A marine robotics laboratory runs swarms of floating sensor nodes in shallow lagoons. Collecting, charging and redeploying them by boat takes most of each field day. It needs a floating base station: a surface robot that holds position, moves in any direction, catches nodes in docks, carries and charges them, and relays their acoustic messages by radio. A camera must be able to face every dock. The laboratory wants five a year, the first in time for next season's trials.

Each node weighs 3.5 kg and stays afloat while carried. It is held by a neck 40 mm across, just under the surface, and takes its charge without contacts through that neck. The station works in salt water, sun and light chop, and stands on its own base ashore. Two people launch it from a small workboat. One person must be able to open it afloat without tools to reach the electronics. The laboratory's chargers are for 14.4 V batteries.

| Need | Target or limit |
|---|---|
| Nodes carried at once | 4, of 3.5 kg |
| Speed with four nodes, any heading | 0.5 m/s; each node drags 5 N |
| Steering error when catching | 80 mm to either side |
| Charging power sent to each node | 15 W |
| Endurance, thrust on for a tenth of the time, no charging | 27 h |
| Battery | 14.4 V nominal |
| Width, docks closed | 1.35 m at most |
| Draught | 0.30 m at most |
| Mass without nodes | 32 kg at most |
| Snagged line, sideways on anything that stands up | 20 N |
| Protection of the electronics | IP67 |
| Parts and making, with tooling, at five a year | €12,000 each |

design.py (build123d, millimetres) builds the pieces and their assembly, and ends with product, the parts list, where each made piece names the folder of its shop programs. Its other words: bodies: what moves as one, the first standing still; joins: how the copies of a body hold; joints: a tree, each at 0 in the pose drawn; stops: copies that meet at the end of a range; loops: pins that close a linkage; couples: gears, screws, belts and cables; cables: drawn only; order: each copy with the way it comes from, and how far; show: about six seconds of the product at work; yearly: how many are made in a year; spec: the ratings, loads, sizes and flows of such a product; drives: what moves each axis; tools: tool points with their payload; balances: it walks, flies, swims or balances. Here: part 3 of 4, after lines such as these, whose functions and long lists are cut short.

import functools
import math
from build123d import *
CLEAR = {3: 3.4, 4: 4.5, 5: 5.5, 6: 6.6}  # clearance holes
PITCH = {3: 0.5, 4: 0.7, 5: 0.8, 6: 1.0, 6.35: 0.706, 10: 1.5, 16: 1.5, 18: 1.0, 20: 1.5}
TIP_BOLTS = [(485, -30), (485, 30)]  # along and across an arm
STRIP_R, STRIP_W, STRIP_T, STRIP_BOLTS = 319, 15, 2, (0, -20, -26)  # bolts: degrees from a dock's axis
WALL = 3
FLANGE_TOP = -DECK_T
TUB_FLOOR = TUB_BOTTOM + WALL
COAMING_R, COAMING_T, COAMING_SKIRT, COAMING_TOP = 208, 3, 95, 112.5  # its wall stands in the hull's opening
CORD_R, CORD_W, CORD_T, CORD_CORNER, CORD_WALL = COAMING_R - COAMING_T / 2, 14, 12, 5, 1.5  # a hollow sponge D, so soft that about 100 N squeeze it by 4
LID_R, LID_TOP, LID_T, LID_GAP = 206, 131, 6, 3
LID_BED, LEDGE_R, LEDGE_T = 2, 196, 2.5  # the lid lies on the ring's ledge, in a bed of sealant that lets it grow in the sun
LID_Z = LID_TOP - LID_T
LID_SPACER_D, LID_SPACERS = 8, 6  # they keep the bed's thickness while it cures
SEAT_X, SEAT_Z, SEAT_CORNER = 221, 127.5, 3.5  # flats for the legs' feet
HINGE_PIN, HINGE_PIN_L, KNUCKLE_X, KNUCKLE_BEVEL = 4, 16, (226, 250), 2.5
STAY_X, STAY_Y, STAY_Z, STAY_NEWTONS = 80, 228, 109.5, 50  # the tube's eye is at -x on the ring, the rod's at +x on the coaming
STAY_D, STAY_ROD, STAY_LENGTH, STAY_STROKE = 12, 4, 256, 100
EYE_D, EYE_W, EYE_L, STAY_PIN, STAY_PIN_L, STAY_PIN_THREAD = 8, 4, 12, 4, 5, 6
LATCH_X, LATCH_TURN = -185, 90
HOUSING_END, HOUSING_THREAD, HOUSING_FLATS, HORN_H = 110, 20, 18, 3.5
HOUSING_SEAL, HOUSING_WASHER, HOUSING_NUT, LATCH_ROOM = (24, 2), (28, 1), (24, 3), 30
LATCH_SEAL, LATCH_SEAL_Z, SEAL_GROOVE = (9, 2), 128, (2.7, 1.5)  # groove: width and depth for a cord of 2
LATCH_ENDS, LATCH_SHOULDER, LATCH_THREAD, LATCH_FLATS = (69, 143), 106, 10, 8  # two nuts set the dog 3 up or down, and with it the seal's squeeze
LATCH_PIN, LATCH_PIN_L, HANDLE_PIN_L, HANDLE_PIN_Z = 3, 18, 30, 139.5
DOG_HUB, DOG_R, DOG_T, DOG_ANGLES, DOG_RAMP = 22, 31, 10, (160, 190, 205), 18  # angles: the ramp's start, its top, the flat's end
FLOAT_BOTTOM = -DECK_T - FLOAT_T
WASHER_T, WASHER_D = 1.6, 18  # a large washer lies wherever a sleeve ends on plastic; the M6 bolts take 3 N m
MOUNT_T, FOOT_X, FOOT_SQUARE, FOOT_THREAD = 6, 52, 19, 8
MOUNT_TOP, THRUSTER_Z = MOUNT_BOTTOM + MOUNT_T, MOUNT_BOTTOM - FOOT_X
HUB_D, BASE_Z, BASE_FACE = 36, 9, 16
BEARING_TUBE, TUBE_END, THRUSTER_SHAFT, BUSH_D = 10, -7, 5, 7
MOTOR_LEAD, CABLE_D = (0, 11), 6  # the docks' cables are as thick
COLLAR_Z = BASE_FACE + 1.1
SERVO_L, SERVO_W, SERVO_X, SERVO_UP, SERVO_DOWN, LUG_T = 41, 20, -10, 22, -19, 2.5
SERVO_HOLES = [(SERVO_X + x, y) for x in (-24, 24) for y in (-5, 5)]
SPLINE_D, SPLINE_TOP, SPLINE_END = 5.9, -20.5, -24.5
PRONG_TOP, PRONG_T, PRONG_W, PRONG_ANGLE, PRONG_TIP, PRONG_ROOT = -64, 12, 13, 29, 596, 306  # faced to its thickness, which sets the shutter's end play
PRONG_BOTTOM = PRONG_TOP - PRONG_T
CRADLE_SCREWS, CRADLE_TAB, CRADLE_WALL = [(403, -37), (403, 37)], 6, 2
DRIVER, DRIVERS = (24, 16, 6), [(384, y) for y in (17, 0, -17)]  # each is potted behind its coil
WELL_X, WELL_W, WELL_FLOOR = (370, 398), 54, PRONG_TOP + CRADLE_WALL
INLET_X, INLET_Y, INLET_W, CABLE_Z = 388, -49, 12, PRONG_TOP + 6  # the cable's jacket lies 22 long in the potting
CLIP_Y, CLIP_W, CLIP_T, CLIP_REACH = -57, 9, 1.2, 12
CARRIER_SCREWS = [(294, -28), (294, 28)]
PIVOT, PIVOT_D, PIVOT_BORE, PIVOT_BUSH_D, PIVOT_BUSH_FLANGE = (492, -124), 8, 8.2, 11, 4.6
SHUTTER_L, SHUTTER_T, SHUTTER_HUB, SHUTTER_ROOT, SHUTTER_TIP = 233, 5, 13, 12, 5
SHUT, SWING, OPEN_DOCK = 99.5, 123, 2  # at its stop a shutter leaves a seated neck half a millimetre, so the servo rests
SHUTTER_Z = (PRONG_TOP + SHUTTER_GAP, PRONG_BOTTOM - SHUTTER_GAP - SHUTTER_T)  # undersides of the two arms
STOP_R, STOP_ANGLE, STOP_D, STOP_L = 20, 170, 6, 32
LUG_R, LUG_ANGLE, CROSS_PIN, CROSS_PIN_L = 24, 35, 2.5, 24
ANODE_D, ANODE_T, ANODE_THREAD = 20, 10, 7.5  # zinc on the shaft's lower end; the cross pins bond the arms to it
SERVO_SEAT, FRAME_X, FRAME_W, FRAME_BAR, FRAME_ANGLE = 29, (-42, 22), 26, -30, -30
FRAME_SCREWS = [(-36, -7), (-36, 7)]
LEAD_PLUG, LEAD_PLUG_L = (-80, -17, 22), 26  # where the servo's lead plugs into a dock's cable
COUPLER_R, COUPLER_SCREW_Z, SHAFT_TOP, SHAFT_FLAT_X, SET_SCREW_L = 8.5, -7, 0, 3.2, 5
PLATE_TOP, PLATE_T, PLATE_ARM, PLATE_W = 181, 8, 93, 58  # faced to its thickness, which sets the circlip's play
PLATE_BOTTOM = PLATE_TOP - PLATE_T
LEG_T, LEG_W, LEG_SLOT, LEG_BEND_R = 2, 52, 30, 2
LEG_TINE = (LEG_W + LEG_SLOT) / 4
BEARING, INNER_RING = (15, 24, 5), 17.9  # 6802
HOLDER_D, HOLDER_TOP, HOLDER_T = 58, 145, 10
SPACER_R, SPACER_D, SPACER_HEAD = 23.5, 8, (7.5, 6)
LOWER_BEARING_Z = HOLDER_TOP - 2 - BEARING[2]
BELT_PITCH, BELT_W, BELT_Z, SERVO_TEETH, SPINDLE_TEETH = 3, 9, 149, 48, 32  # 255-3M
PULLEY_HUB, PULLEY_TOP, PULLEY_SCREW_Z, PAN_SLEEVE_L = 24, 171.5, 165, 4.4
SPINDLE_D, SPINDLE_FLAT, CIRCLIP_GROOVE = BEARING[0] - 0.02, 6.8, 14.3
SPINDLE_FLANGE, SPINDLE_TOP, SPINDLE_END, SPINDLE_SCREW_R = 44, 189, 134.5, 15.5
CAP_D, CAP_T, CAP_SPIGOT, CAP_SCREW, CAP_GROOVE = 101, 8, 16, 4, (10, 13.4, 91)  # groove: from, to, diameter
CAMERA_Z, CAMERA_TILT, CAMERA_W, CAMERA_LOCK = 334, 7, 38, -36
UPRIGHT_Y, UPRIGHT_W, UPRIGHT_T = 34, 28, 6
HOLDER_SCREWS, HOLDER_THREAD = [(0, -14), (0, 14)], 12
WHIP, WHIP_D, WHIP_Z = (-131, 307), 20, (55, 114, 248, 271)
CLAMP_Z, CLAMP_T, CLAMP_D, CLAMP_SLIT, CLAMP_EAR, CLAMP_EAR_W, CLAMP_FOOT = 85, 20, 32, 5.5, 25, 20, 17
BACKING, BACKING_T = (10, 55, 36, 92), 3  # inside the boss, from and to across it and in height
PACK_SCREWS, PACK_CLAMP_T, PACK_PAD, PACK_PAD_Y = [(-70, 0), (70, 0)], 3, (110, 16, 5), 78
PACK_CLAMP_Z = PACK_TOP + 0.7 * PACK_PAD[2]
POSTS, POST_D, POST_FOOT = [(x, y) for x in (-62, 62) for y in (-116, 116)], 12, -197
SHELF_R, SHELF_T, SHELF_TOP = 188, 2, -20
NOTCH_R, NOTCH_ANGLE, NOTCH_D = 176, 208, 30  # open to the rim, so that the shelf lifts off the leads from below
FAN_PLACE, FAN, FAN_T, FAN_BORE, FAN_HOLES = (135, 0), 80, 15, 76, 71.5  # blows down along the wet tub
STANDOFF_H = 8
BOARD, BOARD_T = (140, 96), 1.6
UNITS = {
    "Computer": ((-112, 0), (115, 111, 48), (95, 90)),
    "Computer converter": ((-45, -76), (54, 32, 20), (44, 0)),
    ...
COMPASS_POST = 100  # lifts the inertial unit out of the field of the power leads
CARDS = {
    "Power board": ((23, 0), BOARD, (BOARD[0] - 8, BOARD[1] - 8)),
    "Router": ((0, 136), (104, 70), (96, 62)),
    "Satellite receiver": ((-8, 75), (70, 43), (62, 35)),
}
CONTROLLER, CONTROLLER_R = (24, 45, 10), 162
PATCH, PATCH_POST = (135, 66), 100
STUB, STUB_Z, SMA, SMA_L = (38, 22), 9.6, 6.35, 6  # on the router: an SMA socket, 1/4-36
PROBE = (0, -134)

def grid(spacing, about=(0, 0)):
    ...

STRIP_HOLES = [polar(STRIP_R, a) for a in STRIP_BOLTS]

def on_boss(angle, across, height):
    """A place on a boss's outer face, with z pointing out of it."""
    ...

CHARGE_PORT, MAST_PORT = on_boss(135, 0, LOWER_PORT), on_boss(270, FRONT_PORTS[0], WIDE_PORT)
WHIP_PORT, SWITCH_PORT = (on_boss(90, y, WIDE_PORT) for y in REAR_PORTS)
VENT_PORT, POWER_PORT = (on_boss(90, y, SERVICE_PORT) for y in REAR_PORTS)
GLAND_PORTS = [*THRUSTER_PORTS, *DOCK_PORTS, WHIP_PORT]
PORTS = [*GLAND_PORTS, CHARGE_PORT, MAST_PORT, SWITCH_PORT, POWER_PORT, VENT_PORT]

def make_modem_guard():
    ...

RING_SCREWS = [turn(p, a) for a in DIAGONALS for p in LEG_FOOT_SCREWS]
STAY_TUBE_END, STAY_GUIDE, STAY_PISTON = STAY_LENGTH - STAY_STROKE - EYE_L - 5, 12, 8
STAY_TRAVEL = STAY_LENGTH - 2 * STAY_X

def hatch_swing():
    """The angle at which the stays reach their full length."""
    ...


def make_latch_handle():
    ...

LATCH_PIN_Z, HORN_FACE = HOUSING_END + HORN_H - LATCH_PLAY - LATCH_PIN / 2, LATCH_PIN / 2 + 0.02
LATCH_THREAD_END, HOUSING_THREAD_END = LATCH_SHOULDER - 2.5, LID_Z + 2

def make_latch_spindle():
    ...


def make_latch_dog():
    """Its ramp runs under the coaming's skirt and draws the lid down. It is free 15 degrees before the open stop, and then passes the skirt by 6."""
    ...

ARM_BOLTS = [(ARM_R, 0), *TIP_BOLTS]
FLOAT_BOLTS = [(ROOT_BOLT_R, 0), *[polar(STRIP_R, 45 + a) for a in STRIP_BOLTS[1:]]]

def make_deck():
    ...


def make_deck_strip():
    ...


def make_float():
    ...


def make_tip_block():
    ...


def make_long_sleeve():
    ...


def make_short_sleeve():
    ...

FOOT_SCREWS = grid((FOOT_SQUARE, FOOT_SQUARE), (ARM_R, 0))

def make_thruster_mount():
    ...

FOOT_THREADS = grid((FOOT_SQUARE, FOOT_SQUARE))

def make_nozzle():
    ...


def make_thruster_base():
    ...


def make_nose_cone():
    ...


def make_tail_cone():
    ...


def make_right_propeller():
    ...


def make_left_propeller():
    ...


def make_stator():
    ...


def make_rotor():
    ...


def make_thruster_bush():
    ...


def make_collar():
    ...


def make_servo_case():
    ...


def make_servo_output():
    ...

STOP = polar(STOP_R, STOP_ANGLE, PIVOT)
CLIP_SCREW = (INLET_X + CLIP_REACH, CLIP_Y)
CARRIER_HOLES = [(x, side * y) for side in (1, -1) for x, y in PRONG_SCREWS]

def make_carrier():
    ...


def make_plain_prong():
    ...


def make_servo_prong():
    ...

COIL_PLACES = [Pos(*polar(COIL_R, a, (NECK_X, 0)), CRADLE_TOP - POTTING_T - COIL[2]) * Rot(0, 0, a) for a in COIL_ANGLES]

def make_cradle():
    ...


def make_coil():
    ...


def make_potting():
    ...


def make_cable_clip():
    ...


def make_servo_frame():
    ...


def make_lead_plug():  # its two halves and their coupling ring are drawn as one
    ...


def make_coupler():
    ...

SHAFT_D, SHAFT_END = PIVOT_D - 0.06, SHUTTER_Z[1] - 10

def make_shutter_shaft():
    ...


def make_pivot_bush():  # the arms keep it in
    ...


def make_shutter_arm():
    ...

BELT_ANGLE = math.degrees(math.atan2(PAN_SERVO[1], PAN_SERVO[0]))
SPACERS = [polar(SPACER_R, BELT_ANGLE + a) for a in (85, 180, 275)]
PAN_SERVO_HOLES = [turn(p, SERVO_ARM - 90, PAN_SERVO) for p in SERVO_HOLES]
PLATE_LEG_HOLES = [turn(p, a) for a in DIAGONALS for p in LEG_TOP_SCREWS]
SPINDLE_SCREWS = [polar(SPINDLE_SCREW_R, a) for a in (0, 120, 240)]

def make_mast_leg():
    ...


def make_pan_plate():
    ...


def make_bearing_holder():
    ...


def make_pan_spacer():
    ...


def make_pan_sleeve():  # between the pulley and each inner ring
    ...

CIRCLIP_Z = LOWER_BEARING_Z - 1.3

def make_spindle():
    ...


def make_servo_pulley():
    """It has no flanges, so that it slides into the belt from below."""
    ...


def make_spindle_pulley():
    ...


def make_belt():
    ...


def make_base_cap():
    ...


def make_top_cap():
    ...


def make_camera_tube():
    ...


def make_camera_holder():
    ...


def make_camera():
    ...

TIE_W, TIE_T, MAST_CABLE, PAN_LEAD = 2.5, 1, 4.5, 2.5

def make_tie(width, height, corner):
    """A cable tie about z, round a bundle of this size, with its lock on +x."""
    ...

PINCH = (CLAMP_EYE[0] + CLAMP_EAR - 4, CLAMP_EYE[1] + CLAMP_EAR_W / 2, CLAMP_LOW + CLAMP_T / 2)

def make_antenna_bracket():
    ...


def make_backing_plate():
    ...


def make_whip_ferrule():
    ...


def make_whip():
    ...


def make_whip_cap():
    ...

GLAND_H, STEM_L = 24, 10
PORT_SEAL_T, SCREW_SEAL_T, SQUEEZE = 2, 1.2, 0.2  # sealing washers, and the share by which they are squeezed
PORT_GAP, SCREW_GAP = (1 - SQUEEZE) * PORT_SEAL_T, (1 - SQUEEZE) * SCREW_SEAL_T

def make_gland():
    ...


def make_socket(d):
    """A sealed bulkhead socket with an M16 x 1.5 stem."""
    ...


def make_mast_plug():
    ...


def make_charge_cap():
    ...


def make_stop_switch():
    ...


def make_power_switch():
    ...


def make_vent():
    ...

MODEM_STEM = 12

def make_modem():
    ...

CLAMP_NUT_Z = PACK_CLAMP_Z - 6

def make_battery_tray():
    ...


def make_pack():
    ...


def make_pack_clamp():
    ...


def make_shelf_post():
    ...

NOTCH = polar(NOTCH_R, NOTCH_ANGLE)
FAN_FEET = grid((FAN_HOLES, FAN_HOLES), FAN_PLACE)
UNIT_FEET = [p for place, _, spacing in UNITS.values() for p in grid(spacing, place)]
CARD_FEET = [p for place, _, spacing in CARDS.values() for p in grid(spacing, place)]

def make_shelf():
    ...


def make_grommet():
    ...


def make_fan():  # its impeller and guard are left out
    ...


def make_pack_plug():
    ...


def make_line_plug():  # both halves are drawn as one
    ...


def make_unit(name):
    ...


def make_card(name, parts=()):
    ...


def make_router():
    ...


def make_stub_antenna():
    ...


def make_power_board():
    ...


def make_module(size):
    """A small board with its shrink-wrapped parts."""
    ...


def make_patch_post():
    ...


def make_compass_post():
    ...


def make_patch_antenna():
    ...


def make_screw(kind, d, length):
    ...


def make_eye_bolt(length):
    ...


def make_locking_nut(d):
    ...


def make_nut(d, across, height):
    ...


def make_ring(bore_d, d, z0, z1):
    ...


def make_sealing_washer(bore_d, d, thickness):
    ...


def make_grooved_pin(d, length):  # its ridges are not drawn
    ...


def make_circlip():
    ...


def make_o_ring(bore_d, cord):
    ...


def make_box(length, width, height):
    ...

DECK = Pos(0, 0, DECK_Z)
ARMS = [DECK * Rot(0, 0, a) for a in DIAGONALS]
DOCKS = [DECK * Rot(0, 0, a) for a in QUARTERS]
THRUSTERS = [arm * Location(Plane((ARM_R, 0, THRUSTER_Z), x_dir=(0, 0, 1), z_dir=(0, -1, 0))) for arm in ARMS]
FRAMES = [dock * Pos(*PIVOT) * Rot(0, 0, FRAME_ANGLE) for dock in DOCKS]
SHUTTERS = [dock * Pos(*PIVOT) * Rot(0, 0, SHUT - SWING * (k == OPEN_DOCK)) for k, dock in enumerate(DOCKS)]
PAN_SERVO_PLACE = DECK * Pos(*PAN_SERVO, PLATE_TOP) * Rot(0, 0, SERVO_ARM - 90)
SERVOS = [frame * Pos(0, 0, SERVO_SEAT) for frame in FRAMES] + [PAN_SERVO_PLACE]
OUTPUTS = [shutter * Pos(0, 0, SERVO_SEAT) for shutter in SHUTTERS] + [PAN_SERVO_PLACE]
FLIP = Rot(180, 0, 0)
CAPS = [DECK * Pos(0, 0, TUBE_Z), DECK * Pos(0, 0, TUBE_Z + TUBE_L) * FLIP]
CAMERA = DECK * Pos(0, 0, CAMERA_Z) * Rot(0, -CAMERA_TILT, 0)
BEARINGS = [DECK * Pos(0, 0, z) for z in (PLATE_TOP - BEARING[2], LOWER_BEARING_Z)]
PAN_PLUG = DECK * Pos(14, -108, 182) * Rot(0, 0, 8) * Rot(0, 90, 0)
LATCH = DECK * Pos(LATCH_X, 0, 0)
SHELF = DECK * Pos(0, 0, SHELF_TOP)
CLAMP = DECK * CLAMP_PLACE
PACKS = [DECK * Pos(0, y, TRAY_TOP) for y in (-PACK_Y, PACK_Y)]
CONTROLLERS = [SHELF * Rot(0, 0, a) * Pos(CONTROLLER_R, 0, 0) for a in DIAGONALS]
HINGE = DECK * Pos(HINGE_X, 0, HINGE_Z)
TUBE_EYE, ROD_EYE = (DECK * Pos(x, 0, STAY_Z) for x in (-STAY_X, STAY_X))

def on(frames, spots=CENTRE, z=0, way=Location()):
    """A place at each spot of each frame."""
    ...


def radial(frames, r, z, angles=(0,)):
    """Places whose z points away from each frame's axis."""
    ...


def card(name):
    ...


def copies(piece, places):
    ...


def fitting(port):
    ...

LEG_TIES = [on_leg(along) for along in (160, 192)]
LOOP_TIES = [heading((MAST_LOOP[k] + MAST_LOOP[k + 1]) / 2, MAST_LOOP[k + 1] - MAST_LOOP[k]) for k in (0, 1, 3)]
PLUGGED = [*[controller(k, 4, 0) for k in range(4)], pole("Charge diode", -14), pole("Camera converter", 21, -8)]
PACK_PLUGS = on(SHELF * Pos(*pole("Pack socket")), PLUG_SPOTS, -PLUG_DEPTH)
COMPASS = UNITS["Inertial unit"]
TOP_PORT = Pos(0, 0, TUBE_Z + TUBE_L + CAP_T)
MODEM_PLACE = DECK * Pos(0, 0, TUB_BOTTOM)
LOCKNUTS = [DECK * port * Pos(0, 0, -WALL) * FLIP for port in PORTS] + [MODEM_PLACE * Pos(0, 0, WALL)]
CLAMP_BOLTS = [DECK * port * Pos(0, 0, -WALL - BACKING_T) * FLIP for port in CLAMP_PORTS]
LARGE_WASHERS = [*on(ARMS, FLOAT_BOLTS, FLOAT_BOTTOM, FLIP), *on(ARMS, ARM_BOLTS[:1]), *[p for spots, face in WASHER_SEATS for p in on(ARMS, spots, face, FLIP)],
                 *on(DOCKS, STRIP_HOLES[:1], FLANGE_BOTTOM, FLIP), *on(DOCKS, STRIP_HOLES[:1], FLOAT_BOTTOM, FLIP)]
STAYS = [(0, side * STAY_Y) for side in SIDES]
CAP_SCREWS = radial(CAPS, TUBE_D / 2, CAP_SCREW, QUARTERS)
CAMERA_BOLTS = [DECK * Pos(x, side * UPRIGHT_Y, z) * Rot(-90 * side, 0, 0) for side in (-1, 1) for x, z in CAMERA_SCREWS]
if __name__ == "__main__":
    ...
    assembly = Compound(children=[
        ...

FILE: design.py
        LATCH * Pos(0, 0, LID_Z) * FLIP * make_ring(HOUSING_THREAD + 0.1, HOUSING_WASHER[0], 0, HOUSING_WASHER[1]),  # Housing washer-1
        LATCH * Pos(0, 0, LID_Z - HOUSING_WASHER[1]) * FLIP * make_nut(HOUSING_THREAD, *HOUSING_NUT),  # Housing nut-1
        LATCH * make_latch_handle(),  # Latch handle-1
        LATCH * make_latch_dog(),  # Latch dog-1
        LATCH * Pos(0, 0, COAMING_SKIRT) * make_nut(LATCH_THREAD, 16, 5),  # Dog jam nut-1
        LATCH * Pos(0, 0, COAMING_SKIRT - DOG_T) * FLIP * make_locking_nut(LATCH_THREAD),  # Dog nut-1
        LATCH * Pos(0, 0, LATCH_SEAL_Z) * make_o_ring(*LATCH_SEAL),  # Latch seal-1
        LATCH * make_latch_spindle(),  # Latch spindle-1
        *copies(make_grooved_pin(LATCH_PIN, LATCH_PIN_L), radial([LATCH], -LATCH_PIN_L / 2, LATCH_PIN_Z, [90])),  # Latch pin
        *copies(make_grooved_pin(LATCH_PIN, HANDLE_PIN_L), radial([LATCH], -HANDLE_PIN_L / 2, HANDLE_PIN_Z, [90])),  # Handle pin
        DECK * make_deck(),  # Deck-1
        *copies(make_deck_strip(), DOCKS),  # Deck strip
        *copies(make_screw("button", 6, 50), on(DOCKS, STRIP_HOLES[1:], STRIP_T)),  # Strip bolt
        *copies(make_screw("button", 6, 55), on(DOCKS, STRIP_HOLES[:1], STRIP_T)),  # Dock bolt
        *copies(make_screw("cap", 6, 50), on(ARMS, FLOAT_BOLTS[:1], WASHER_T)),  # Root bolt
        *copies(make_screw("cap", 6, 70), on(ARMS, TIP_BOLTS, WASHER_T)),  # Tip bolt
        *copies(make_ring(6.4, 12, 0, WASHER_T), on(ARMS, FLOAT_BOLTS[:1] + TIP_BOLTS)),  # Deck washer
        *copies(make_eye_bolt(70), on(ARMS, ARM_BOLTS[:1], WASHER_T)),  # Eye bolt
        *copies(make_float(), ARMS),  # Float
        *copies(make_tip_block(), ARMS),  # Tip block
        *copies(make_long_sleeve(), on(ARMS, ARM_BOLTS, MOUNT_TOP)),  # Long sleeve
        *copies(make_short_sleeve(), on(ARMS, FLOAT_BOLTS, FLOAT_BOTTOM) + on(DOCKS, STRIP_HOLES[:1], FLOAT_BOTTOM)),  # Short sleeve
        *copies(make_ring(6.4, WASHER_D, 0, WASHER_T), LARGE_WASHERS),  # Large washer
        *copies(make_locking_nut(6), on(ARMS, FLOAT_BOLTS, FLOAT_BOTTOM - WASHER_T, FLIP)),  # Float nut
        *copies(make_thruster_mount(), on(ARMS, z=MOUNT_TOP)),  # Thruster mount
        *copies(make_screw("countersunk", 3, 12), on(ARMS, FOOT_SCREWS, MOUNT_TOP)),  # Foot screw
        *copies(make_nozzle(), THRUSTERS),  # Nozzle
        *copies(make_thruster_base(), THRUSTERS),  # Thruster base
        *copies(make_nose_cone(), THRUSTERS),  # Nose cone
        *copies(make_tail_cone(), THRUSTERS),  # Tail cone
        *copies(make_stator(), THRUSTERS),  # Stator
        *copies(make_rotor(), THRUSTERS),  # Rotor
        *copies(make_thruster_bush(), on(THRUSTERS, z=BASE_FACE) + on(THRUSTERS, z=TUBE_END, way=FLIP)),  # Thruster bush
        *copies(make_collar(), on(THRUSTERS, z=COLLAR_Z)),  # Collar
        *copies(make_right_propeller(), THRUSTERS[0::2]),  # Right propeller
        *copies(make_left_propeller(), THRUSTERS[1::2]),  # Left propeller
        *copies(make_carrier(), DOCKS),  # Dock carrier
        *copies(make_screw("button", 5, 20), on(DOCKS, CARRIER_SCREWS, FLANGE_TOP)),  # Carrier screw
        *copies(make_plain_prong(), DOCKS),  # Plain prong
        *copies(make_servo_prong(), DOCKS),  # Servo prong
        *copies(make_screw("cap", 4, 45), on(DOCKS, CARRIER_HOLES, PRONG_BOTTOM, FLIP)),  # Prong screw
        *copies(make_locking_nut(4), on(DOCKS, CARRIER_HOLES, FLOAT_BOTTOM)),  # Prong nut
        *copies(make_cradle(), DOCKS),  # Cradle
        *copies(make_screw("cap", 4, 16), on(DOCKS, CRADLE_SCREWS, PRONG_TOP + CRADLE_TAB)),  # Cradle screw
        *copies(make_coil(), [dock * place for dock in DOCKS for place in COIL_PLACES]),  # Coil
        *copies(make_module(DRIVER), on(DOCKS, DRIVERS, WELL_FLOOR)),  # Coil driver
        *copies(make_potting(), DOCKS),  # Potting
        *copies(make_cable_clip(), on(DOCKS, [(INLET_X, CLIP_Y)], PRONG_TOP)),  # Cable clip
        *copies(make_screw("button", 4, 12), on(DOCKS, [CLIP_SCREW], PRONG_TOP + CLIP_T)),  # Clip screw
        *copies(make_servo_frame(), FRAMES),  # Servo frame

        *copies(make_screw("tapping", 3.5, 25), on(FRAMES, FRAME_SCREWS, PRONG_BOTTOM, FLIP)),  # Frame screw
        *copies(make_servo_case(), SERVOS),  # Servo case
        *copies(make_servo_output(), OUTPUTS),  # Servo output
        *copies(make_screw("tapping", 2.9, 9.5), on(SERVOS[:4], SERVO_HOLES, LUG_T)),  # Lug screw
        *copies(make_lead_plug(), [frame * Pos(*LEAD_PLUG) * Rot(0, 90, 0) for frame in FRAMES] + [PAN_PLUG]),  # Lead plug
        *copies(make_coupler(), OUTPUTS[:4]),  # Coupler
        *copies(make_screw("button", 3, 6), on(OUTPUTS, z=SPLINE_END - 2, way=FLIP)),  # Horn screw
        *copies(make_screw("set", 4, SET_SCREW_L), radial(SHUTTERS, SHAFT_FLAT_X + SET_SCREW_L, COUPLER_SCREW_Z) + radial([DECK], SPINDLE_FLAT + SET_SCREW_L, PULLEY_SCREW_Z)),  # Set screw
        *copies(make_shutter_shaft(), SHUTTERS),  # Shutter shaft
        *copies(make_pivot_bush(), on(FRAMES, z=PRONG_TOP) + on(FRAMES, z=PRONG_BOTTOM, way=FLIP)),  # Pivot bush
        *copies(make_shutter_arm(), on(SHUTTERS, z=SHUTTER_Z[0]) + on(SHUTTERS, z=SHUTTER_Z[1])),  # Shutter arm
        *copies(make_grooved_pin(CROSS_PIN, CROSS_PIN_L), [p for z in SHUTTER_Z for p in radial(SHUTTERS, -CROSS_PIN_L / 2, z + SHUTTER_T / 2, [90])]),  # Cross pin
        *copies(make_ring(CLEAR[4], ANODE_D, 0, ANODE_T), on(SHUTTERS, z=SHAFT_END, way=FLIP)),  # Anode
        *copies(make_screw("cap", 4, 16), on(SHUTTERS, z=SHAFT_END - ANODE_T, way=FLIP)),  # Anode screw
        *copies(make_grooved_pin(STOP_D, STOP_L), on(DOCKS, [STOP], PRONG_TOP - (PRONG_T + STOP_L) / 2)),  # Stop pin
        *copies(make_mast_leg(), ARMS),  # Mast leg
        *copies(make_screw("button", 5, 12), on(DECK, RING_SCREWS, SEAT_Z + LEG_T)),  # Ring screw
        *copies(make_screw("button", 4, 10), on(DECK, PLATE_LEG_HOLES, PLATE_BOTTOM - LEG_T, FLIP)),  # Leg screw
        DECK * make_pan_plate(),  # Pan plate-1
        *copies(make_screw("cap", 3, 10), on(DECK, PAN_SERVO_HOLES, PLATE_TOP + LUG_T)),  # Pan servo screw
        DECK * make_bearing_holder(),  # Bearing holder-1
        *copies(make_pan_spacer(), on(DECK, SPACERS, HOLDER_TOP)),  # Pan spacer
        *copies(make_screw("cap", 4, 40), on(DECK, SPACERS, HOLDER_TOP - HOLDER_T + SPACER_HEAD[1], FLIP)),  # Spacer screw
        *copies(make_ring(INNER_RING + 0.1, BEARING[1], 0, BEARING[2]), BEARINGS),  # Bearing outer ring
        *copies(make_ring(BEARING[0], INNER_RING, 0, BEARING[2]), BEARINGS),  # Bearing inner ring
        *copies(make_pan_sleeve(), on(DECK, z=PULLEY_TOP) + on(DECK, z=LOWER_BEARING_Z + BEARING[2])),  # Pan sleeve
        DECK * make_spindle(),  # Spindle-1
        DECK * Pos(0, 0, CIRCLIP_Z + 0.05) * make_circlip(),  # Circlip-1
        DECK * make_spindle_pulley(),  # Spindle pulley-1
        PAN_SERVO_PLACE * make_servo_pulley(),  # Servo pulley-1
        DECK * Pos(0, 0, BELT_Z) * Rot(0, 0, BELT_ANGLE) * make_belt(),  # Belt-1
        *copies(make_screw("countersunk", 4, 12), on(DECK, SPINDLE_SCREWS, SPINDLE_TOP - 4, FLIP)),  # Spindle screw
        CAPS[0] * make_base_cap(),  # Base cap-1
        CAPS[1] * make_top_cap(),  # Top cap-1
        *copies(make_o_ring(CAP_GROOVE[2], 2.5), on(CAPS, z=(CAP_GROOVE[0] + CAP_GROOVE[1]) / 2)),  # Cap seal
        CAPS[0] * make_camera_tube(),  # Camera tube-1
        *copies(make_screw("button", 3, 10), CAP_SCREWS),  # Cap screw
        DECK * make_camera_holder(),  # Camera holder-1
        *copies(make_screw("cap", 4, 16), on(CAPS[0], HOLDER_SCREWS, CAP_SPIGOT + UPRIGHT_T)),  # Holder screw
        CAMERA * make_camera(),  # Camera-1
        *copies(make_screw("button", 4, 20), CAMERA_BOLTS),  # Camera screw
        *copies(make_tie(2 * LEG_TINE - LEG_SLOT, LEG_T + MAST_CABLE, 0.1), on(LEG_TIES, [(0, -LEG_T / 2)])),  # Leg tie
        *copies(make_tie(MAST_CABLE + PAN_LEAD, MAST_CABLE, 2), LOOP_TIES),  # Loop tie
        *copies(make_sealing_washer(16, 20, PORT_SEAL_T), [DECK * port for port in (*PORTS, TOP_PORT)]),  # Port seal
        *copies(make_gland(), [fitting(port) for port in GLAND_PORTS]),  # Gland
        fitting(TOP_PORT) * make_gland(),  # Top gland-1
        *copies(make_nut(16, 19, 5), LOCKNUTS),  # Locknut
        fitting(MAST_PORT) * make_socket(28),  # Mast socket-1
        fitting(MAST_PORT) * make_mast_plug(),  # Mast plug-1
        fitting(CHARGE_PORT) * make_socket(22),  # Charging jack-1
        fitting(CHARGE_PORT) * make_charge_cap(),  # Jack cap-1
        fitting(SWITCH_PORT) * make_stop_switch(),  # Stop switch-1
        fitting(POWER_PORT) * make_power_switch(),  # Power switch-1
        fitting(VENT_PORT) * make_vent(),  # Vent-1
        CLAMP * make_antenna_bracket(),  # Antenna bracket-1
        DECK * on_boss(90, 0, CLAMP_Z) * Pos(0, 0, -WALL - BACKING_T) * make_backing_plate(),  # Backing plate-1
        *copies(make_sealing_washer(5, 10, SCREW_SEAL_T), CLAMP_BOLTS),  # Screw seal
        *copies(make_screw("cap", 5, 16), on(CLAMP_BOLTS, z=SCREW_GAP)),  # Bracket screw
        CLAMP * Pos(*PINCH) * Rot(-90, 0, 0) * make_screw("cap", 4, 20),  # Pinch screw-1
        DECK * Pos(*WHIP) * make_whip_ferrule(),  # Whip ferrule-1
        DECK * Pos(*WHIP) * make_whip(),  # Whip-1
        DECK * Pos(*WHIP) * make_whip_cap(),  # Whip cap-1
        MODEM_PLACE * make_modem(),  # Acoustic modem-1
        MODEM_PLACE * Pos(0, 0, -1) * make_o_ring(24, 2.5),  # Modem seal-1
        DECK * make_modem_guard(),  # Modem guard-1
        DECK * Pos(*PROBE, TUB_FLOOR) * make_box(25, 10, 6),  # Leak probe-1
        DECK * make_battery_tray(),  # Battery tray-1
        *copies(make_pack(), PACKS),  # Battery pack
        DECK * Pos(0, 0, PACK_CLAMP_Z) * make_pack_clamp(),  # Battery clamp-1
        *copies(make_box(*PACK_PAD), on(DECK, [(0, -PACK_PAD_Y), (0, PACK_PAD_Y)], PACK_CLAMP_Z - PACK_PAD[2])),  # Battery pad
        *copies(make_shelf_post(), on(DECK, POSTS, POST_FOOT)),  # Shelf post
        *copies(make_screw("cap", 5, 16), on(DECK, POSTS, POST_FOOT - 7, FLIP)),  # Post screw
        *copies(make_screw("cap", 5, 16), on(DECK, PACK_SCREWS, PACK_CLAMP_Z + PACK_CLAMP_T)),  # Clamp screw
        *copies(make_nut(5, 8, 4.7), on(DECK, PACK_SCREWS, CLAMP_NUT_Z, FLIP)),  # Clamp nut
        *copies(make_screw("cap", 5, 12), on(SHELF, POSTS) + on(SHELF, [PATCH], -SHELF_T, FLIP)),  # Shelf screw
        SHELF * make_shelf(),  # Shelf-1
        SHELF * Pos(*NOTCH) * Rot(0, 0, NOTCH_ANGLE) * make_grommet(),  # Grommet-1
        *copies(make_unit("Computer"), on(SHELF, [UNITS["Computer"][0]])),  # Computer
        *copies(make_unit("Computer converter"), on(SHELF, [UNITS["Computer converter"][0]])),  # Computer converter
        *copies(make_unit("Camera converter"), on(SHELF, [UNITS["Camera converter"][0]])),  # Camera converter
        *copies(make_unit("Servo converter"), on(SHELF, [UNITS["Servo converter"][0]])),  # Servo converter
        *copies(make_unit("Contactor"), on(SHELF, [UNITS["Contactor"][0]])),  # Contactor
        *copies(make_unit("Main fuse"), on(SHELF, [UNITS["Main fuse"][0]])),  # Main fuse
        *copies(make_unit("Shunt"), on(SHELF, [UNITS["Shunt"][0]])),  # Shunt
        *copies(make_unit("Fuse block"), on(SHELF, [UNITS["Fuse block"][0]])),  # Fuse block
        *copies(make_unit("Feed fuses"), on(SHELF, [UNITS["Feed fuses"][0]])),  # Feed fuses
        *copies(make_unit("Pack socket"), on(SHELF, [UNITS["Pack socket"][0]])),  # Pack socket
        *copies(make_unit("Charge diode"), on(SHELF, [UNITS["Charge diode"][0]])),  # Charge diode
        *copies(make_unit("Inertial unit"), on(SHELF, [COMPASS[0]], COMPASS_POST)),  # Inertial unit
        *copies(make_compass_post(), on(SHELF, grid(COMPASS[2], COMPASS[0]))),  # Compass post
        *copies(make_screw("button", 3, 6), on(SHELF, UNIT_FEET, -SHELF_T, FLIP) + on(SHELF, CARD_FEET, STANDOFF_H - SHELF_T + BOARD_T)),  # Unit screw
        *copies(make_ring(3, 4.2, 0, STANDOFF_H), on(SHELF, CARD_FEET, -SHELF_T)),  # Standoff
        card("Power board") * make_power_board(),  # Power board-1
        card("Router") * make_router(),  # Router-1
        card("Router") * Pos(*STUB, STUB_Z) * make_stub_antenna(),  # Stub antenna-1
        card("Satellite receiver") * make_card("Satellite receiver", [(0, 0, 22, 17, 3), (-28, 0, 10, 9, 4), (28, 0, 10, 8, 8)]),  # Satellite receiver-1
        SHELF * Pos(*PATCH) * make_patch_post(),  # Patch post-1
        SHELF * Pos(*PATCH, PATCH_POST) * make_patch_antenna(),  # Patch antenna-1
        *copies(make_module(CONTROLLER), CONTROLLERS),  # Motor controller
        *copies(make_line_plug(), [SHELF * Pos(x, y, z + 2) for x, y, z in PLUGGED]),  # Line plug
        *copies(make_pack_plug(), PACK_PLUGS),  # Pack plug
        SHELF * Pos(*FAN_PLACE) * make_fan(),  # Fan-1
        *copies(make_screw("button", 4, 25), on(SHELF, FAN_FEET, -SHELF_T, FLIP)),  # Fan screw
        *copies(make_locking_nut(4), on(SHELF, FAN_FEET, FAN_T)),  # Fan nut
    ])


# ---------------------------------------------------------------- product
def xyz(place, x=0, y=0, z=0):
    return [round(v, 3) for v in (place * Pos(x, y, z)).position]


def way(place, x=0, y=0, z=1):
    return [round(b - a, 4) for a, b in zip(place.position, (place * Pos(x, y, z)).position)]


def some(name, count, first=1):
    return [f"{name}-{first + i}" for i in range(count)]


def share(name, k, each=1, after=0):
    """The copies of a piece that belong to the k-th thruster, dock or arm."""
    return some(name, each, after + k * each + 1)


def thread(d, start, end, male=False):
    return {"male": male, "d": d, "pitch": PITCH[d], "from": list(start), "to": list(end)}


def made(name, material, finish, **more):
    return {name: {"folder": name.lower().replace(" ", "_"), "material": material, "finish": finish, **more}}


def bought(name, what, finish=None, material=None, grams=None, threads=None):
    facts = {"bought": what, "finish": finish, "material": material, "grams": grams, "threads": threads}
    return {name: {key: value for key, value in facts.items() if value}}


def unit(name, what, finish, grams):
    return bought(name, what, finish, grams=grams, threads=[thread(3, (x, y, 0), (x, y, 6)) for x, y in grid(UNITS[name][2])])


POM, ALU, SHEET_ALU, STEEL = "acetal (POM)", "aluminium 6061-T6", "aluminium 5052-H32", "stainless steel 316"
BLACK, CARBON, BRIGHT, ANODISED, BLACK_ANODISED = "#1c1c1f plastic", "#242428 plastic", "stainless steel", "#38383d anodised", "#1c1c1f anodised"
SERVO = "waterproof digital servo 6 V 3 A, 2.9 N m, steel gears, potentiometer"
THRUSTER = "ducted thruster with flooded brushless motor, 16 V 15 A, 35 N, potted lead, propellers of both hands"
STAY = f"stainless gas spring {STAY_ROD}/{STAY_D} with eyes, {STAY_LENGTH} long, stroke {STAY_STROKE}, {STAY_NEWTONS} N, damped at full length"
WHIP_ANTENNA = "2.4 GHz marine whip antenna with N socket"
STEM = [thread(16, (0, 0, 0), (0, 0, -STEM_L), True)]
FASTENERS = {
    "Hinge screw": "ISO7380 M4x12", "Strip bolt": "ISO7380 M6x50", "Dock bolt": "ISO7380 M6x55", "Root bolt": "ISO4762 M6x50", "Tip bolt": "ISO4762 M6x70",
    "Deck washer": "ISO7089 M6", "Float nut": "ISO7040 M6", "Foot screw": "ISO10642 M3x12", "Clip screw": "ISO7380 M4x12", "Clamp screw": "ISO4762 M5x16", "Clamp nut": "ISO4032 M5",
    "Fan screw": "ISO7380 M4x25", "Carrier screw": "ISO7380 M5x20", "Prong screw": "ISO4762 M4x45", "Cradle screw": "ISO4762 M4x16", "Frame screw": "TAPPING 3.5x25",
    "Lug screw": "TAPPING 2.9x9.5", "Horn screw": "ISO7380 M3x6", "Set screw": "ISO4026 M4x5", "Prong nut": "ISO10511 M4", "Ring screw": "ISO7380 M5x12",
    "Leg screw": "ISO7380 M4x10", "Pan servo screw": "ISO4762 M3x10", "Spacer screw": "ISO4762 M4x40", "Spindle screw": "ISO10642 M4x12", "Cap screw": "ISO7380 M3x10",
    "Holder screw": "ISO4762 M4x16", "Camera screw": "ISO7380 M4x20", "Bracket screw": "ISO4762 M5x16", "Pinch screw": "ISO4762 M4x20", "Post screw": "ISO4762 M5x16",
    "Shelf screw": "ISO4762 M5x12", "Unit screw": "ISO7380 M3x6", "Standoff": "STANDOFF M3x8", "Bearing outer ring": "BEARING 6802", "Bearing inner ring": "BEARING 6802",
    "Fan nut": "ISO10511 M4", "Anode screw": "ISO4762 M4x16", "Dog nut": "ISO7040 M10", "Dog jam nut": "ISO4035 M10",
}
PIECES = {
    **made("Upper hull", "ASA", CARBON), **made("Tub", "ASA", CARBON), **made("Coaming", ALU, BLACK_ANODISED),
    **made("Stay lug", ALU, BLACK_ANODISED), **made("Hinge lug", ALU, BLACK_ANODISED), **made("Latch spindle", STEEL, BRIGHT),
    **made("Latch housing", POM, BLACK, threads=[thread(HOUSING_THREAD, (0, 0, HOUSING_THREAD_END), (0, 0, HOUSING_END), True)]),
    **made("Lid", "acrylic", "#4b4650 plastic"),
    **made("Lid ring", ALU, "white paint"), **made("Latch handle", "PA12", BLACK), **made("Latch dog", "PA12", BLACK),
    **made("Deck", "phenolic laminate", "#2b292d plastic"), **made("Deck strip", STEEL, BRIGHT),
    **made("Float", "foam", "#c8622f plastic"), **made("Tip block", "foam", "#c9c6bb plastic"),
    **made("Long sleeve", STEEL, BRIGHT), **made("Short sleeve", STEEL, BRIGHT), **made("Thruster mount", STEEL, BRIGHT),
    **{key: value for name in ("Servo frame", "Camera holder", "Battery tray", "Modem guard") for key, value in made(name, "PA12", BLACK).items()},
    **made("Dock carrier", POM, BLACK), **made("Plain prong", POM, BLACK), **made("Servo prong", POM, BLACK), **made("Cradle", "resin", "#55565a plastic"),
    **made("Shutter shaft", STEEL, BRIGHT), **made("Pivot bush", POM, BLACK), **made("Shutter arm", ALU, ANODISED),
    **made("Mast leg", STEEL, BRIGHT), **made("Pan plate", POM, BLACK), **made("Bearing holder", POM, BLACK), **made("Pan spacer", STEEL, BRIGHT),
    **made("Pan sleeve", POM, BLACK), **made("Spindle", STEEL, BRIGHT), **made("Base cap", POM, "white plastic"), **made("Top cap", POM, "white plastic"), **made("Camera tube", "acrylic", "clear"),
    **made("Antenna bracket", ALU, "aluminium"), **made("Backing plate", SHEET_ALU, "aluminium"),
    **made("Battery clamp", SHEET_ALU, "aluminium"), **made("Shelf post", ALU, "aluminium"), **made("Shelf", SHEET_ALU, "aluminium"), **made("Power board", "FR4", "green plastic"),
    **{name: {"bought": what, "material": STEEL, "finish": BRIGHT} for name, what in FASTENERS.items()},
    **bought("Lid cord", f"self-adhesive hollow D seal {CORD_W} x {CORD_T} of closed-cell EPDM sponge, joined into a ring", "black rubber", "foam", 41),
    **bought("Lid sealant", "elastic polyurethane marine glazing sealant", "black rubber", "rubber", 66),
    **bought("Lid spacer", f"self-adhesive rubber glazing spacer {LID_SPACER_D} x {LID_BED}", "black rubber", "rubber EPDM", 0.1),
    **bought("Stay tube", STAY, BRIGHT, STEEL, 42), **bought("Stay rod", STAY, BRIGHT, STEEL, 17),
    **bought("Stay screw", f"socket shoulder screw {STAY_PIN} x {STAY_PIN_L}, M3 x {STAY_PIN_THREAD}, A4", BRIGHT, STEEL, 1.4, [thread(3, (0, 0, 0), (0, 0, -STAY_PIN_THREAD), True)]),
    **bought("Hinge pin", f"grooved pin ISO 8745 {HINGE_PIN} x {HINGE_PIN_L}, A4", BRIGHT, STEEL, 1.6),
    **bought("Latch pin", f"centre-grooved pin ISO 8742 {LATCH_PIN} x {LATCH_PIN_L}, A4", BRIGHT, STEEL, 1),
    **bought("Handle pin", f"grooved pin ISO 8740 {LATCH_PIN} x {HANDLE_PIN_L}, A4", BRIGHT, STEEL, 1.7),
    **bought("Housing seal", "ORING {}x{}".format(*HOUSING_SEAL), "black rubber", "rubber NBR"),
    **bought("Housing washer", "shim ring DIN 988 {} x {} x {}, A4".format(HOUSING_THREAD, *HOUSING_WASHER), BRIGHT, STEEL, 2.4),
    **bought("Housing nut", "gland locknut M20x1.5, A4", BRIGHT, STEEL, 5, [thread(HOUSING_THREAD, (0, 0, 0), (0, 0, HOUSING_NUT[1]))]),
    **bought("Latch seal", "ORING {}x{}".format(*LATCH_SEAL), "black rubber", "rubber NBR"),
    **bought("Cap seal", f"ORING {CAP_GROOVE[2]}x2.5", "black rubber", "rubber NBR"),
    **bought("Modem seal", "ORING 24x2.5", "black rubber", "rubber NBR"),
    **bought("Eye bolt", "long-shank eye bolt M6x70, A4", BRIGHT, STEEL, 38, [thread(6, (0, 0, -40), (0, 0, -70), True)]),
    **bought("Large washer", "large washer ISO 7093 6.4 x 18, A4", BRIGHT, STEEL, 3),
    **bought("Nozzle", THRUSTER, BLACK, "PC", 168, [thread(3, (FOOT_X, y, z), (FOOT_X - FOOT_THREAD, y, z)) for y, z in FOOT_THREADS]),
    **bought("Thruster base", THRUSTER, BLACK, "PC", 15), **bought("Nose cone", THRUSTER, BLACK, "PC", 40), **bought("Tail cone", THRUSTER, BLACK, "PC", 18),
    **bought("Right propeller", THRUSTER, BLACK, "PC", 14), **bought("Left propeller", THRUSTER, BLACK, "PC", 14),
    **bought("Stator", THRUSTER, "copper", grams=32), **bought("Rotor", THRUSTER, BRIGHT, STEEL, 58),
    **bought("Thruster bush", THRUSTER, "#d8d2b0 plastic", POM, 0.2), **bought("Collar", THRUSTER, BRIGHT, STEEL, 3),
    **bought("Coil", "wireless charging coil 16 x 22 on ferrite, 6 W", "copper", grams=5),
    **bought("Potting", "epoxy potting resin", "#77776f plastic", "resin", 19),
    **bought("Cable clip", f"rubber-lined P-clip for a cable of {CABLE_D}, A4", "black rubber", STEEL, 4),
    **bought("Leg tie", f"cable tie 100 x {TIE_W}", BLACK, "PA6", 0.2),
    **bought("Loop tie", f"cable tie 100 x {TIE_W}, natural", "white plastic", "PA6", 0.2),
    **bought("Servo case", SERVO, "#1590e8 plastic", grams=60),
    **bought("Servo output", SERVO, BRIGHT, STEEL, 4, [thread(3, (0, 0, SPLINE_END), (0, 0, SPLINE_END + 6))]),
    **bought("Coupler", "servo coupler, 25-tooth spline to 8 mm bore", BRIGHT, STEEL, 25,
             [thread(4, (COUPLER_R, 0, COUPLER_SCREW_Z - SERVO_SEAT), (PIVOT_D / 2, 0, COUPLER_SCREW_Z - SERVO_SEAT))]),
    **bought("Lead plug", "moulded IP68 cable branch with a keyed plug, 3 poles, 5 A", "#1d2238 plastic", "PVC", 4),
    **bought("Cross pin", f"grooved pin ISO 8740 {CROSS_PIN} x {CROSS_PIN_L}, A4", BRIGHT, STEEL, 0.9),
    **bought("Anode", f"zinc disc anode {ANODE_D} x {ANODE_T} with a steel eye for an M4 screw", "zinc steel", "zinc", 21),  # 16 Ah: four years afloat
    **bought("Stop pin", f"centre-grooved pin ISO 8742 {STOP_D} x {STOP_L}, A4", BRIGHT, STEEL, 7),
    **bought("Circlip", "circlip DIN 471 15 x 1, stainless", BRIGHT, "stainless spring steel 301", 0.7),
    **bought("Spindle pulley", f"timing pulley {SPINDLE_TEETH}-3M-9, 15 bore", ANODISED, ALU, 26, [thread(4, (PULLEY_HUB / 2, 0, PULLEY_SCREW_Z), (BEARING[0] / 2, 0, PULLEY_SCREW_Z))]),
    **bought("Servo pulley", f"timing pulley {SERVO_TEETH}-3M-9 without flanges, 25-tooth spline", ANODISED, ALU, 40),
    **bought("Belt", "timing belt 255-3M-9", "black rubber", "rubber CR", 6),
    **bought("Camera", "colour and infrared depth camera with emitter, 12 V 1 A, USB", "#121214 plastic", grams=380,
             threads=[thread(4, (0, side * CAMERA_W / 2, z), (0, side * (CAMERA_W / 2 - 8), z)) for side in (-1, 1) for z in (0, CAMERA_LOCK)]),
    **bought("Gland", "cable gland M16x1.5 IP68", BLACK, "PA6", 8, STEM),
    **bought("Top gland", "cable gland M16x1.5 IP68, nickel-plated", "chrome", "brass C360", 28, STEM),
    **bought("Port seal", f"sealing washer 16 x 20 x {PORT_SEAL_T}", "black rubber", "rubber EPDM", 0.3),
    **bought("Screw seal", "bonded sealing washer M5, 10 x 1.2", "black rubber", "rubber NBR", 0.4),  # its stainless ring carries the screw's load
    **bought("Locknut", "gland locknut M16x1.5", BLACK, "PA6", 1.5, [thread(16, (0, 0, 0), (0, 0, 5))]),
    **bought("Mast socket", "IP68 bulkhead socket, 9 poles, keyed", BLACK, "PA6", 16, [*STEM, thread(18, (0, 0, 5), (0, 0, 16), True)]),
    **bought("Mast plug", "IP68 cable plug, 9 poles, keyed", "#1d2238 plastic", "PA6", 20, [thread(18, (0, 0, 7), (0, 0, 16))]),  # only its coupling ring turns
    **bought("Charging jack", "IP68 charging socket, 2 poles, 20 A", BLACK, "PA6", 16, STEM),
    **bought("Jack cap", "ribbed sealing cap for the charging socket", "black rubber", "rubber EPDM", 14),
    **bought("Stop switch", "IP67 latching stop switch, 16 mm, 24 V 3 A", "#b3201c plastic", grams=25, threads=STEM),
    **bought("Power switch", "IP67 latching power switch, 16 mm, 24 V 20 A", BRIGHT, grams=22, threads=STEM),
    **bought("Vent", "membrane vent M16x1.5 IP68", BLACK, "PA6", 4, STEM),
    **bought("Whip ferrule", WHIP_ANTENNA, BRIGHT, grams=70),
    **bought("Whip", WHIP_ANTENNA, "white plastic", grams=45),
    **bought("Whip cap", WHIP_ANTENNA, "black rubber", grams=5),
    **bought("Acoustic modem", "potted miniature acoustic modem 5 V 1.5 W", BLACK, grams=160, threads=[thread(16, (0, 0, 0), (0, 0, MODEM_STEM), True)]),
    **bought("Leak probe", "leak probe with adhesive pad", "#2d62b5 plastic", grams=2),
    **bought("Battery pack", "lithium-ion battery pack 14.4 V 50 Ah (40 cells 21700) with protection board, thermistor, 50 A fuse and insulated leads", "#2456a8 plastic", grams=3050),
    **bought("Pack plug", "keyed battery plug XT90, 90 A", "#e0b81c plastic", "PA6", 8),
    **bought("Line plug", "keyed plug and socket in a lead, 30 A", "#e0b81c plastic", "PA6", 4),
    **bought("Fan", "fan 80 x 15, 12 V 1 W, with finger guard", BLACK, grams=55),
    **bought("Battery pad", "self-adhesive EPDM foam strip 16 x 5", "black rubber", "foam", 1.5),
    **bought("Grommet", f"rubber grommet for a {NOTCH_D} hole", "black rubber", "rubber EPDM", 3),
    **unit("Computer", "mini PC 19 V 20 W", "#3a3c40 paint", 550),
    **unit("Computer converter", "DC-DC converter 9-18 V to 19 V 3 A", "aluminium", 55),
    **unit("Camera converter", "DC-DC converter 9-18 V to 12 V 3 A", "aluminium", 55),
    **unit("Servo converter", "DC-DC converter 9-18 V to 6 V 15 A", "aluminium", 55),
    **unit("Contactor", "sealed power relay 80 A, coil 12 V 2 W", BLACK, 60),
    **unit("Main fuse", "MIDI fuse 80 A in its holder", "#8c1d18 plastic", 35),
    **unit("Shunt", "current shunt 100 A 50 mV", "brass", 40),
    **unit("Fuse block", "covered fuse block, four blade fuses 20 A and one 15 A, with minus bus 100 A", BLACK, 80),
    **unit("Feed fuses", "covered fuse holder, two blade fuses 20 A", BLACK, 25),
    **unit("Pack socket", "holder with two keyed battery sockets XT90, 90 A", BLACK, 25),
    **unit("Charge diode", "ideal diode module 40 V 30 A", "aluminium", 20),
    **unit("Inertial unit", "inertial measurement unit with compass, USB 5 V", "#c9611a paint", 18),
    **bought("Router", "mesh router board 2.4 and 5 GHz, 12 V 4 W", "#1f6b3a plastic", grams=70, threads=[thread(SMA, (*STUB, STUB_Z), (*STUB, STUB_Z + SMA_L), True)]),
    **bought("Stub antenna", "5 GHz stub antenna, SMA", BLACK, grams=9, threads=[thread(SMA, (0, 0, 0), (0, 0, SMA_L + 1))]),
    **bought("Satellite receiver", "RTK satellite receiver board, USB 5 V", "#1f6b3a plastic", grams=22),
    **bought("Patch post", "hexagonal spacer M5 x 100, male and female", "aluminium", ALU, 15,
             [thread(5, (0, 0, 0), (0, 0, 12)), thread(5, (0, 0, PATCH_POST), (0, 0, PATCH_POST + 8), True)]),
    **bought("Compass post", f"hexagonal spacer M3 x {COMPASS_POST}, male and female", "aluminium", ALU, 7,
             [thread(3, (0, 0, 0), (0, 0, 12)), thread(3, (0, 0, COMPASS_POST), (0, 0, COMPASS_POST + 5), True)]),
    **bought("Patch antenna", "satellite patch antenna", BLACK, grams=50, threads=[thread(5, (0, 0, 0), (0, 0, 10))]),
    **bought("Motor controller", "reversible sensorless brushless controller 7-26 V 30 A, on thermal tape", "#22459c plastic", grams=18),
    **bought("Coil driver", "wireless charging driver module 9-18 V, 6 W out, 8 W in", "#1f6b3a plastic", grams=3),
}

PROPELLERS = [f"{('Right', 'Left')[k % 2]} propeller-{k // 2 + 1}" for k in range(4)]
ROTORS = [[f"Rotor-{k + 1}", PROPELLERS[k], f"Collar-{k + 1}"] for k in range(4)]
TOP_SEAL = f"Port seal-{len(PORTS) + 1}"
BODIES = {
    "hull": [],
    **{f"propeller {k + 1}": ROTORS[k] for k in range(4)},
    **{f"shutter {k + 1}": [f"{name}-{k + 1}" for name in ("Servo output", "Coupler", "Horn screw", "Set screw", "Shutter shaft", "Anode", "Anode screw")]
       + [f"{name}-{k + n}" for name in ("Shutter arm", "Cross pin") for n in (1, 5)] for k in range(4)},
    "pan servo": ["Servo output-5", "Servo pulley-1", "Horn screw-5"],
    "camera": ["Spindle-1", "Circlip-1", "Spindle pulley-1", "Set screw-5", "Base cap-1", "Top cap-1", "Camera tube-1", "Camera holder-1", "Camera-1", "Top gland-1", TOP_SEAL,
               *some("Bearing inner ring", 2), *some("Pan sleeve", 2), *some("Spindle screw", 3), *some("Cap seal", 2), *some("Cap screw", 8), *some("Holder screw", 2), *some("Camera screw", 4)],
    "hatch": ["Lid ring-1", "Lid-1", "Lid cord-1", "Pan plate-1", "Bearing holder-1", "Servo case-5", "Belt-1", "Lead plug-5", *some("Hinge lug", 2), *some("Hinge screw", 8),
              *some("Stay lug", 2), *some("Stay screw", 2), *some("Lid spacer", LID_SPACERS), "Lid sealant-1", "Latch housing-1", "Housing seal-1", "Housing washer-1", "Housing nut-1",
              *some("Mast leg", 4), *some("Ring screw", 8), *some("Leg screw", 8), *some("Leg tie", 2), *some("Pan servo screw", 4), *some("Pan spacer", 3), *some("Spacer screw", 3),
              *some("Bearing outer ring", 2)],
    "latch": ["Latch handle-1", "Latch dog-1", "Latch spindle-1", "Latch seal-1", "Latch pin-1", "Handle pin-1", "Dog nut-1", "Dog jam nut-1"],
    **{f"stay {part} {n}": [f"Stay {part}-{n}"] for n in (1, 2) for part in ("tube", "rod")},
}
JOINS = [
    # Screws in metal also take thread lock, which is not listed
    ["Upper hull-1", "Tub-1", "glue"], ["Battery tray-1", "Tub-1", "glue"], ["Modem guard-1", "Tub-1", "glue"], ["Backing plate-1", "Upper hull-1", "glue"],
    ["Coaming-1", "Upper hull-1", "glue"],  # it is bedded in elastic sealant
    ["Lid-1", "Lid sealant-1", "glue"], ["Lid sealant-1", "Lid ring-1", "glue"],
    # Probe, pads, seal, spacers and modules stick by their own adhesive tape
    ["Leak probe-1", "Tub-1", "glue"], ["Lid cord-1", "Lid ring-1", "glue"], *[[pad, "Battery clamp-1", "glue"] for pad in some("Battery pad", 2)],
    *[[spacer, "Lid ring-1", "glue"] for spacer in some("Lid spacer", LID_SPACERS)],
    *[[module, "Shelf-1", "glue"] for module in some("Motor controller", 4)],
    *[[standoff, "Shelf-1", "press"] for standoff in some("Standoff", len(CARD_FEET))],  # they are clinched
    *[join for n in (1, 2) for join in ([f"Hinge pin-{n}", "Coaming-1", "press"], [f"Pack plug-{n}", "Pack socket-1", "press"], [f"Leg tie-{n}", "Mast leg-4", "tie"])],
    ["Latch pin-1", "Latch spindle-1", "press"], ["Handle pin-1", "Latch spindle-1", "press"], ["Handle pin-1", "Latch handle-1", "press"],
    ["Jack cap-1", "Charging jack-1", "press"], ["Whip ferrule-1", "Antenna bracket-1", "clamp"],
    ["Bearing outer ring-1", "Pan plate-1", "press"], ["Bearing outer ring-2", "Bearing holder-1", "press"],
]
for k in range(4):
    n = k + 1
    JOINS += [[f"Stop pin-{n}", f"Servo prong-{n}", "press"]]
    JOINS += [[name, f"Cradle-{n}", "glue"] for name in (*share("Coil", k, 3), *share("Coil driver", k, 3), f"Potting-{n}")]  # coils and drivers are cast in with the potting
    for m in (n, n + 4):
        JOINS += [[f"Pivot bush-{m}", f"Servo prong-{n}", "press"], [f"Cross pin-{m}", f"Shutter arm-{m}", "press"]]

Z = [0, 0, 1]
DOWN = [0, 0, -1]
HATCH_SWING = hatch_swing()

JOINTS = [
    *[{"name": f"thruster {k + 1}", "type": "hinge", "on": "hull", "moves": f"propeller {k + 1}", "at": xyz(t), "axis": way(t)} for k, t in enumerate(THRUSTERS)],
    *[{"name": f"shutter {k + 1}", "type": "hinge", "on": "hull", "moves": f"shutter {k + 1}", "at": xyz(s, z=PRONG_TOP), "axis": Z,
       "range": [0, SWING] if k == OPEN_DOCK else [-SWING, 0]} for k, s in enumerate(SHUTTERS)],
    {"name": "hatch", "type": "hinge", "on": "hull", "moves": "hatch", "at": xyz(HINGE), "axis": [0, 1, 0], "range": [0, HATCH_SWING], "after": {"latch": LATCH_TURN},
     "holds_by": ["Stay tube-1", "Stay rod-1"]},
    *[joint for n, eye in enumerate(on(TUBE_EYE, STAYS), 1) for joint in (
        {"name": f"stay eye {n}", "type": "hinge", "on": "hatch", "moves": f"stay tube {n}", "at": xyz(eye), "axis": [0, 1, 0]},
        {"name": f"stay {n}", "type": "slide", "on": f"stay tube {n}", "moves": f"stay rod {n}", "at": xyz(eye, STAY_TUBE_END), "axis": [1, 0, 0], "range": [STAY_TRAVEL - STAY_STROKE, STAY_TRAVEL]})],
    {"name": "latch", "type": "hinge", "on": "hatch", "moves": "latch", "at": xyz(LATCH, z=LID_TOP), "axis": Z, "range": [0, LATCH_TURN], "holds_by": ["Latch seal-1", "Latch housing-1"]},
    {"name": "pan", "type": "hinge", "on": "hatch", "moves": "camera", "at": xyz(DECK, z=PLATE_TOP), "axis": Z, "range": [-180, 90]},
    {"name": "pan servo", "type": "hinge", "on": "hatch", "moves": "pan servo", "at": xyz(PAN_SERVO_PLACE), "axis": Z},
]
STEP_UP, SERVO_RATED, SERVO_STALL = SERVO_TEETH / SPINDLE_TEETH, 1.0, 2.9
DRIVES = [
    *[{"joint": f"thruster {n}", "by": [f"Stator-{n}", f"Rotor-{n}"], "rated": 0.35, "peak": 0.55, "speed": 21000} for n in range(1, 5)],
    *[{"joint": f"shutter {n}", "by": [f"Servo case-{n}", f"Servo output-{n}"], "rated": SERVO_RATED, "peak": SERVO_STALL, "speed": 330} for n in range(1, 5)],
    {"joint": "pan", "by": ["Servo case-5", "Servo output-5"], "rated": round(SERVO_RATED / STEP_UP, 2), "peak": round(SERVO_STALL / STEP_UP, 2), "speed": 90},
]


def put(names, side=Z, travel=60, **more):
    return {"put": [names] if isinstance(names, str) else names, "from": side, "travel": travel, **more}


def bent(names, *moves):
    return {"put": [names] if isinstance(names, str) else names, "path": list(moves)}


def wound(names, how="wound"):
    return {"put": [names] if isinstance(names, str) else names, "in_place": how}


def thruster_steps(k):
    n = k + 1
    whole = [f"{name}-{n}" for name in ("Nozzle", "Thruster base", "Nose cone", "Tail cone", "Stator", "Thruster bush")] + [f"Thruster bush-{n + 4}", *ROTORS[k]]
    return [{"group": f"thruster {n}", "steps": [put(whole), put(f"Thruster mount-{n}"), put(share("Foot screw", k, 4))]}]


def float_steps(k):
    washers = [name for after in (16, 28) for name in share("Large washer", k, 3, after)]
    return [{"group": f"float {k + 1}", "steps": [put(f"Float-{k + 1}"), put(washers)]}, bent(f"@float {k + 1}", [0, 0, -8], way(ARMS[k], 300, 0, 0))]


def dock_steps(k):
    n, beside = k + 1, way(SHUTTERS[k], 0, -1, 0)
    return [
        {"group": f"servo {n}", "steps": [put([f"Servo case-{n}", f"Servo output-{n}"]), put(f"Coupler-{n}", DOWN), put(f"Horn screw-{n}", DOWN)]},
        {"group": f"cradle {n}", "steps": [put(f"Cradle-{n}"), put(share("Coil", k, 3)), put(share("Coil driver", k, 3)), wound(f"Potting-{n}", "poured")]},
        {"group": f"drop shaft {n}", "steps": [put(f"Shutter shaft-{n}"), put(f"Shutter arm-{n}", Z, 80), put(f"Cross pin-{n}", beside, 30)]},
        {"group": f"dock {n}", "steps": [
            put(f"Servo prong-{n}"), put(f"Pivot bush-{n}"), put(f"Pivot bush-{n + 4}", DOWN), put(f"Stop pin-{n}"), put(f"Dock carrier-{n}"), put(f"Plain prong-{n}", DOWN),
            put(share("Prong screw", k, 6), DOWN), put(share("Prong nut", k, 6)), put(f"@cradle {n}"), put(share("Cradle screw", k, 2)),
            put(f"Cable clip-{n}"), put(f"Clip screw-{n}"), put(f"Large washer-{44 + n}"), put(f"@drop shaft {n}"), put(f"Shutter arm-{n + 4}", DOWN),
            put(f"Cross pin-{n + 4}", beside, 30), put(f"Anode-{n}", DOWN), put(f"Anode screw-{n}", DOWN),
            put(f"Servo frame-{n}", Z, 100), put(share("Frame screw", k, 2), DOWN), put(f"@servo {n}", Z, 80),
            put(share("Lug screw", k, 4)), put(f"Set screw-{n}", way(SHUTTERS[k], 1, 0, 0), 30)]},
    ]


def port_steps(name, k):
    port = DECK * PORTS[k]
    return [put(f"Port seal-{k + 1}", way(port), 10), put(name, way(port), 40), bent(f"Locknut-{k + 1}", way(port, z=-110), [0, 0, 120])]


ORDER = [
    {"group": "tray", "steps": [put("Battery tray-1"), put("Clamp nut-1", [1, 0, 0], 20), put("Clamp nut-2", [-1, 0, 0], 20), put(some("Shelf post", 4)), put(some("Post screw", 4), DOWN)]},
    put("Tub-1"), put("Modem seal-1", DOWN), put("Acoustic modem-1", DOWN), put(f"Locknut-{len(LOCKNUTS)}"), put("Modem guard-1", DOWN, 100), put("Leak probe-1", Z, 220), put("@tray", Z, 220),
    {"group": "upper hull", "steps": [put("Upper hull-1"), put("Backing plate-1", way(CLAMP, 0, -1, 0), 20), put("Coaming-1")]}, put("@upper hull", Z, 130),
    *[step for k in range(4) for step in (*dock_steps(k), put(f"@dock {k + 1}", way(DOCKS[k], 1, 0, 0), 100), put(share("Carrier screw", k, 2), Z, 130))],
    put("Deck-1", Z, 150), put(some("Deck strip", 4)), *[put(name, way(DOCKS[k], 1, 0, 0)) for k in range(4) for name in (f"Short sleeve-{13 + k}", f"Large washer-{41 + k}")],
    *[step for k in range(4) for step in float_steps(k)],
    put(some("Short sleeve", 12), DOWN), put(some("Deck washer", 12)), put(some("Strip bolt", 8) + some("Dock bolt", 4) + some("Root bolt", 4)),
    put(some("Large washer", 12), DOWN, 20), put(some("Float nut", 12), DOWN, 20),
    put(some("Tip block", 4), DOWN), put(some("Long sleeve", 12), DOWN, 80),
    *[step for k in range(4) for step in (*thruster_steps(k), put(f"@thruster {k + 1}", DOWN))],
    put(some("Large washer", 4, 13)), put(some("Tip bolt", 8) + some("Eye bolt", 4), Z, 90),
    *[step for k, name in enumerate([*some("Gland", len(GLAND_PORTS)), "Charging jack-1", "Mast socket-1", "Stop switch-1", "Power switch-1", "Vent-1"]) for step in port_steps(name, k)],
    put("Jack cap-1", way(DECK * CHARGE_PORT), 30),
    {"group": "antenna", "steps": [put("Antenna bracket-1"), put(["Whip ferrule-1", "Whip-1", "Whip cap-1"], Z, 80), put("Pinch screw-1", way(CLAMP, 0, 1, 0))]},
    put("@antenna", way(CLAMP, 0, 1, 0)), *[bent(some(name, 2), way(CLAMP, 0, -120, 0), [0, 0, 100]) for name in ("Screw seal", "Bracket screw")],
    {"group": "battery clamp", "steps": [put("Battery clamp-1"), put(some("Battery pad", 2), DOWN)]},
    put(some("Battery pack", 2), Z, 350), put("@battery clamp", Z, 280), put(some("Clamp screw", 2), Z, 280),
    {"group": "shelf", "steps": [
        {"group": "compass", "steps": [put("Inertial unit-1"), put(some("Compass post", 2), DOWN)]},
        put("Shelf-1"), put(some("Standoff", len(CARD_FEET)), DOWN), put("Grommet-1"), put([f"{name}-1" for name in UNITS if name != "Inertial unit"]), put("@compass"),
        put(some("Unit screw", len(UNIT_FEET)), DOWN), put([f"{name}-1" for name in CARDS]), put(some("Unit screw", len(CARD_FEET), len(UNIT_FEET) + 1)), put("Stub antenna-1"),
        put(some("Motor controller", 4)), put("Fan-1"), put(some("Fan screw", 4), DOWN), put(some("Fan nut", 4)),
        put("Patch post-1"), put("Shelf screw-5", DOWN), put("Patch antenna-1")]},
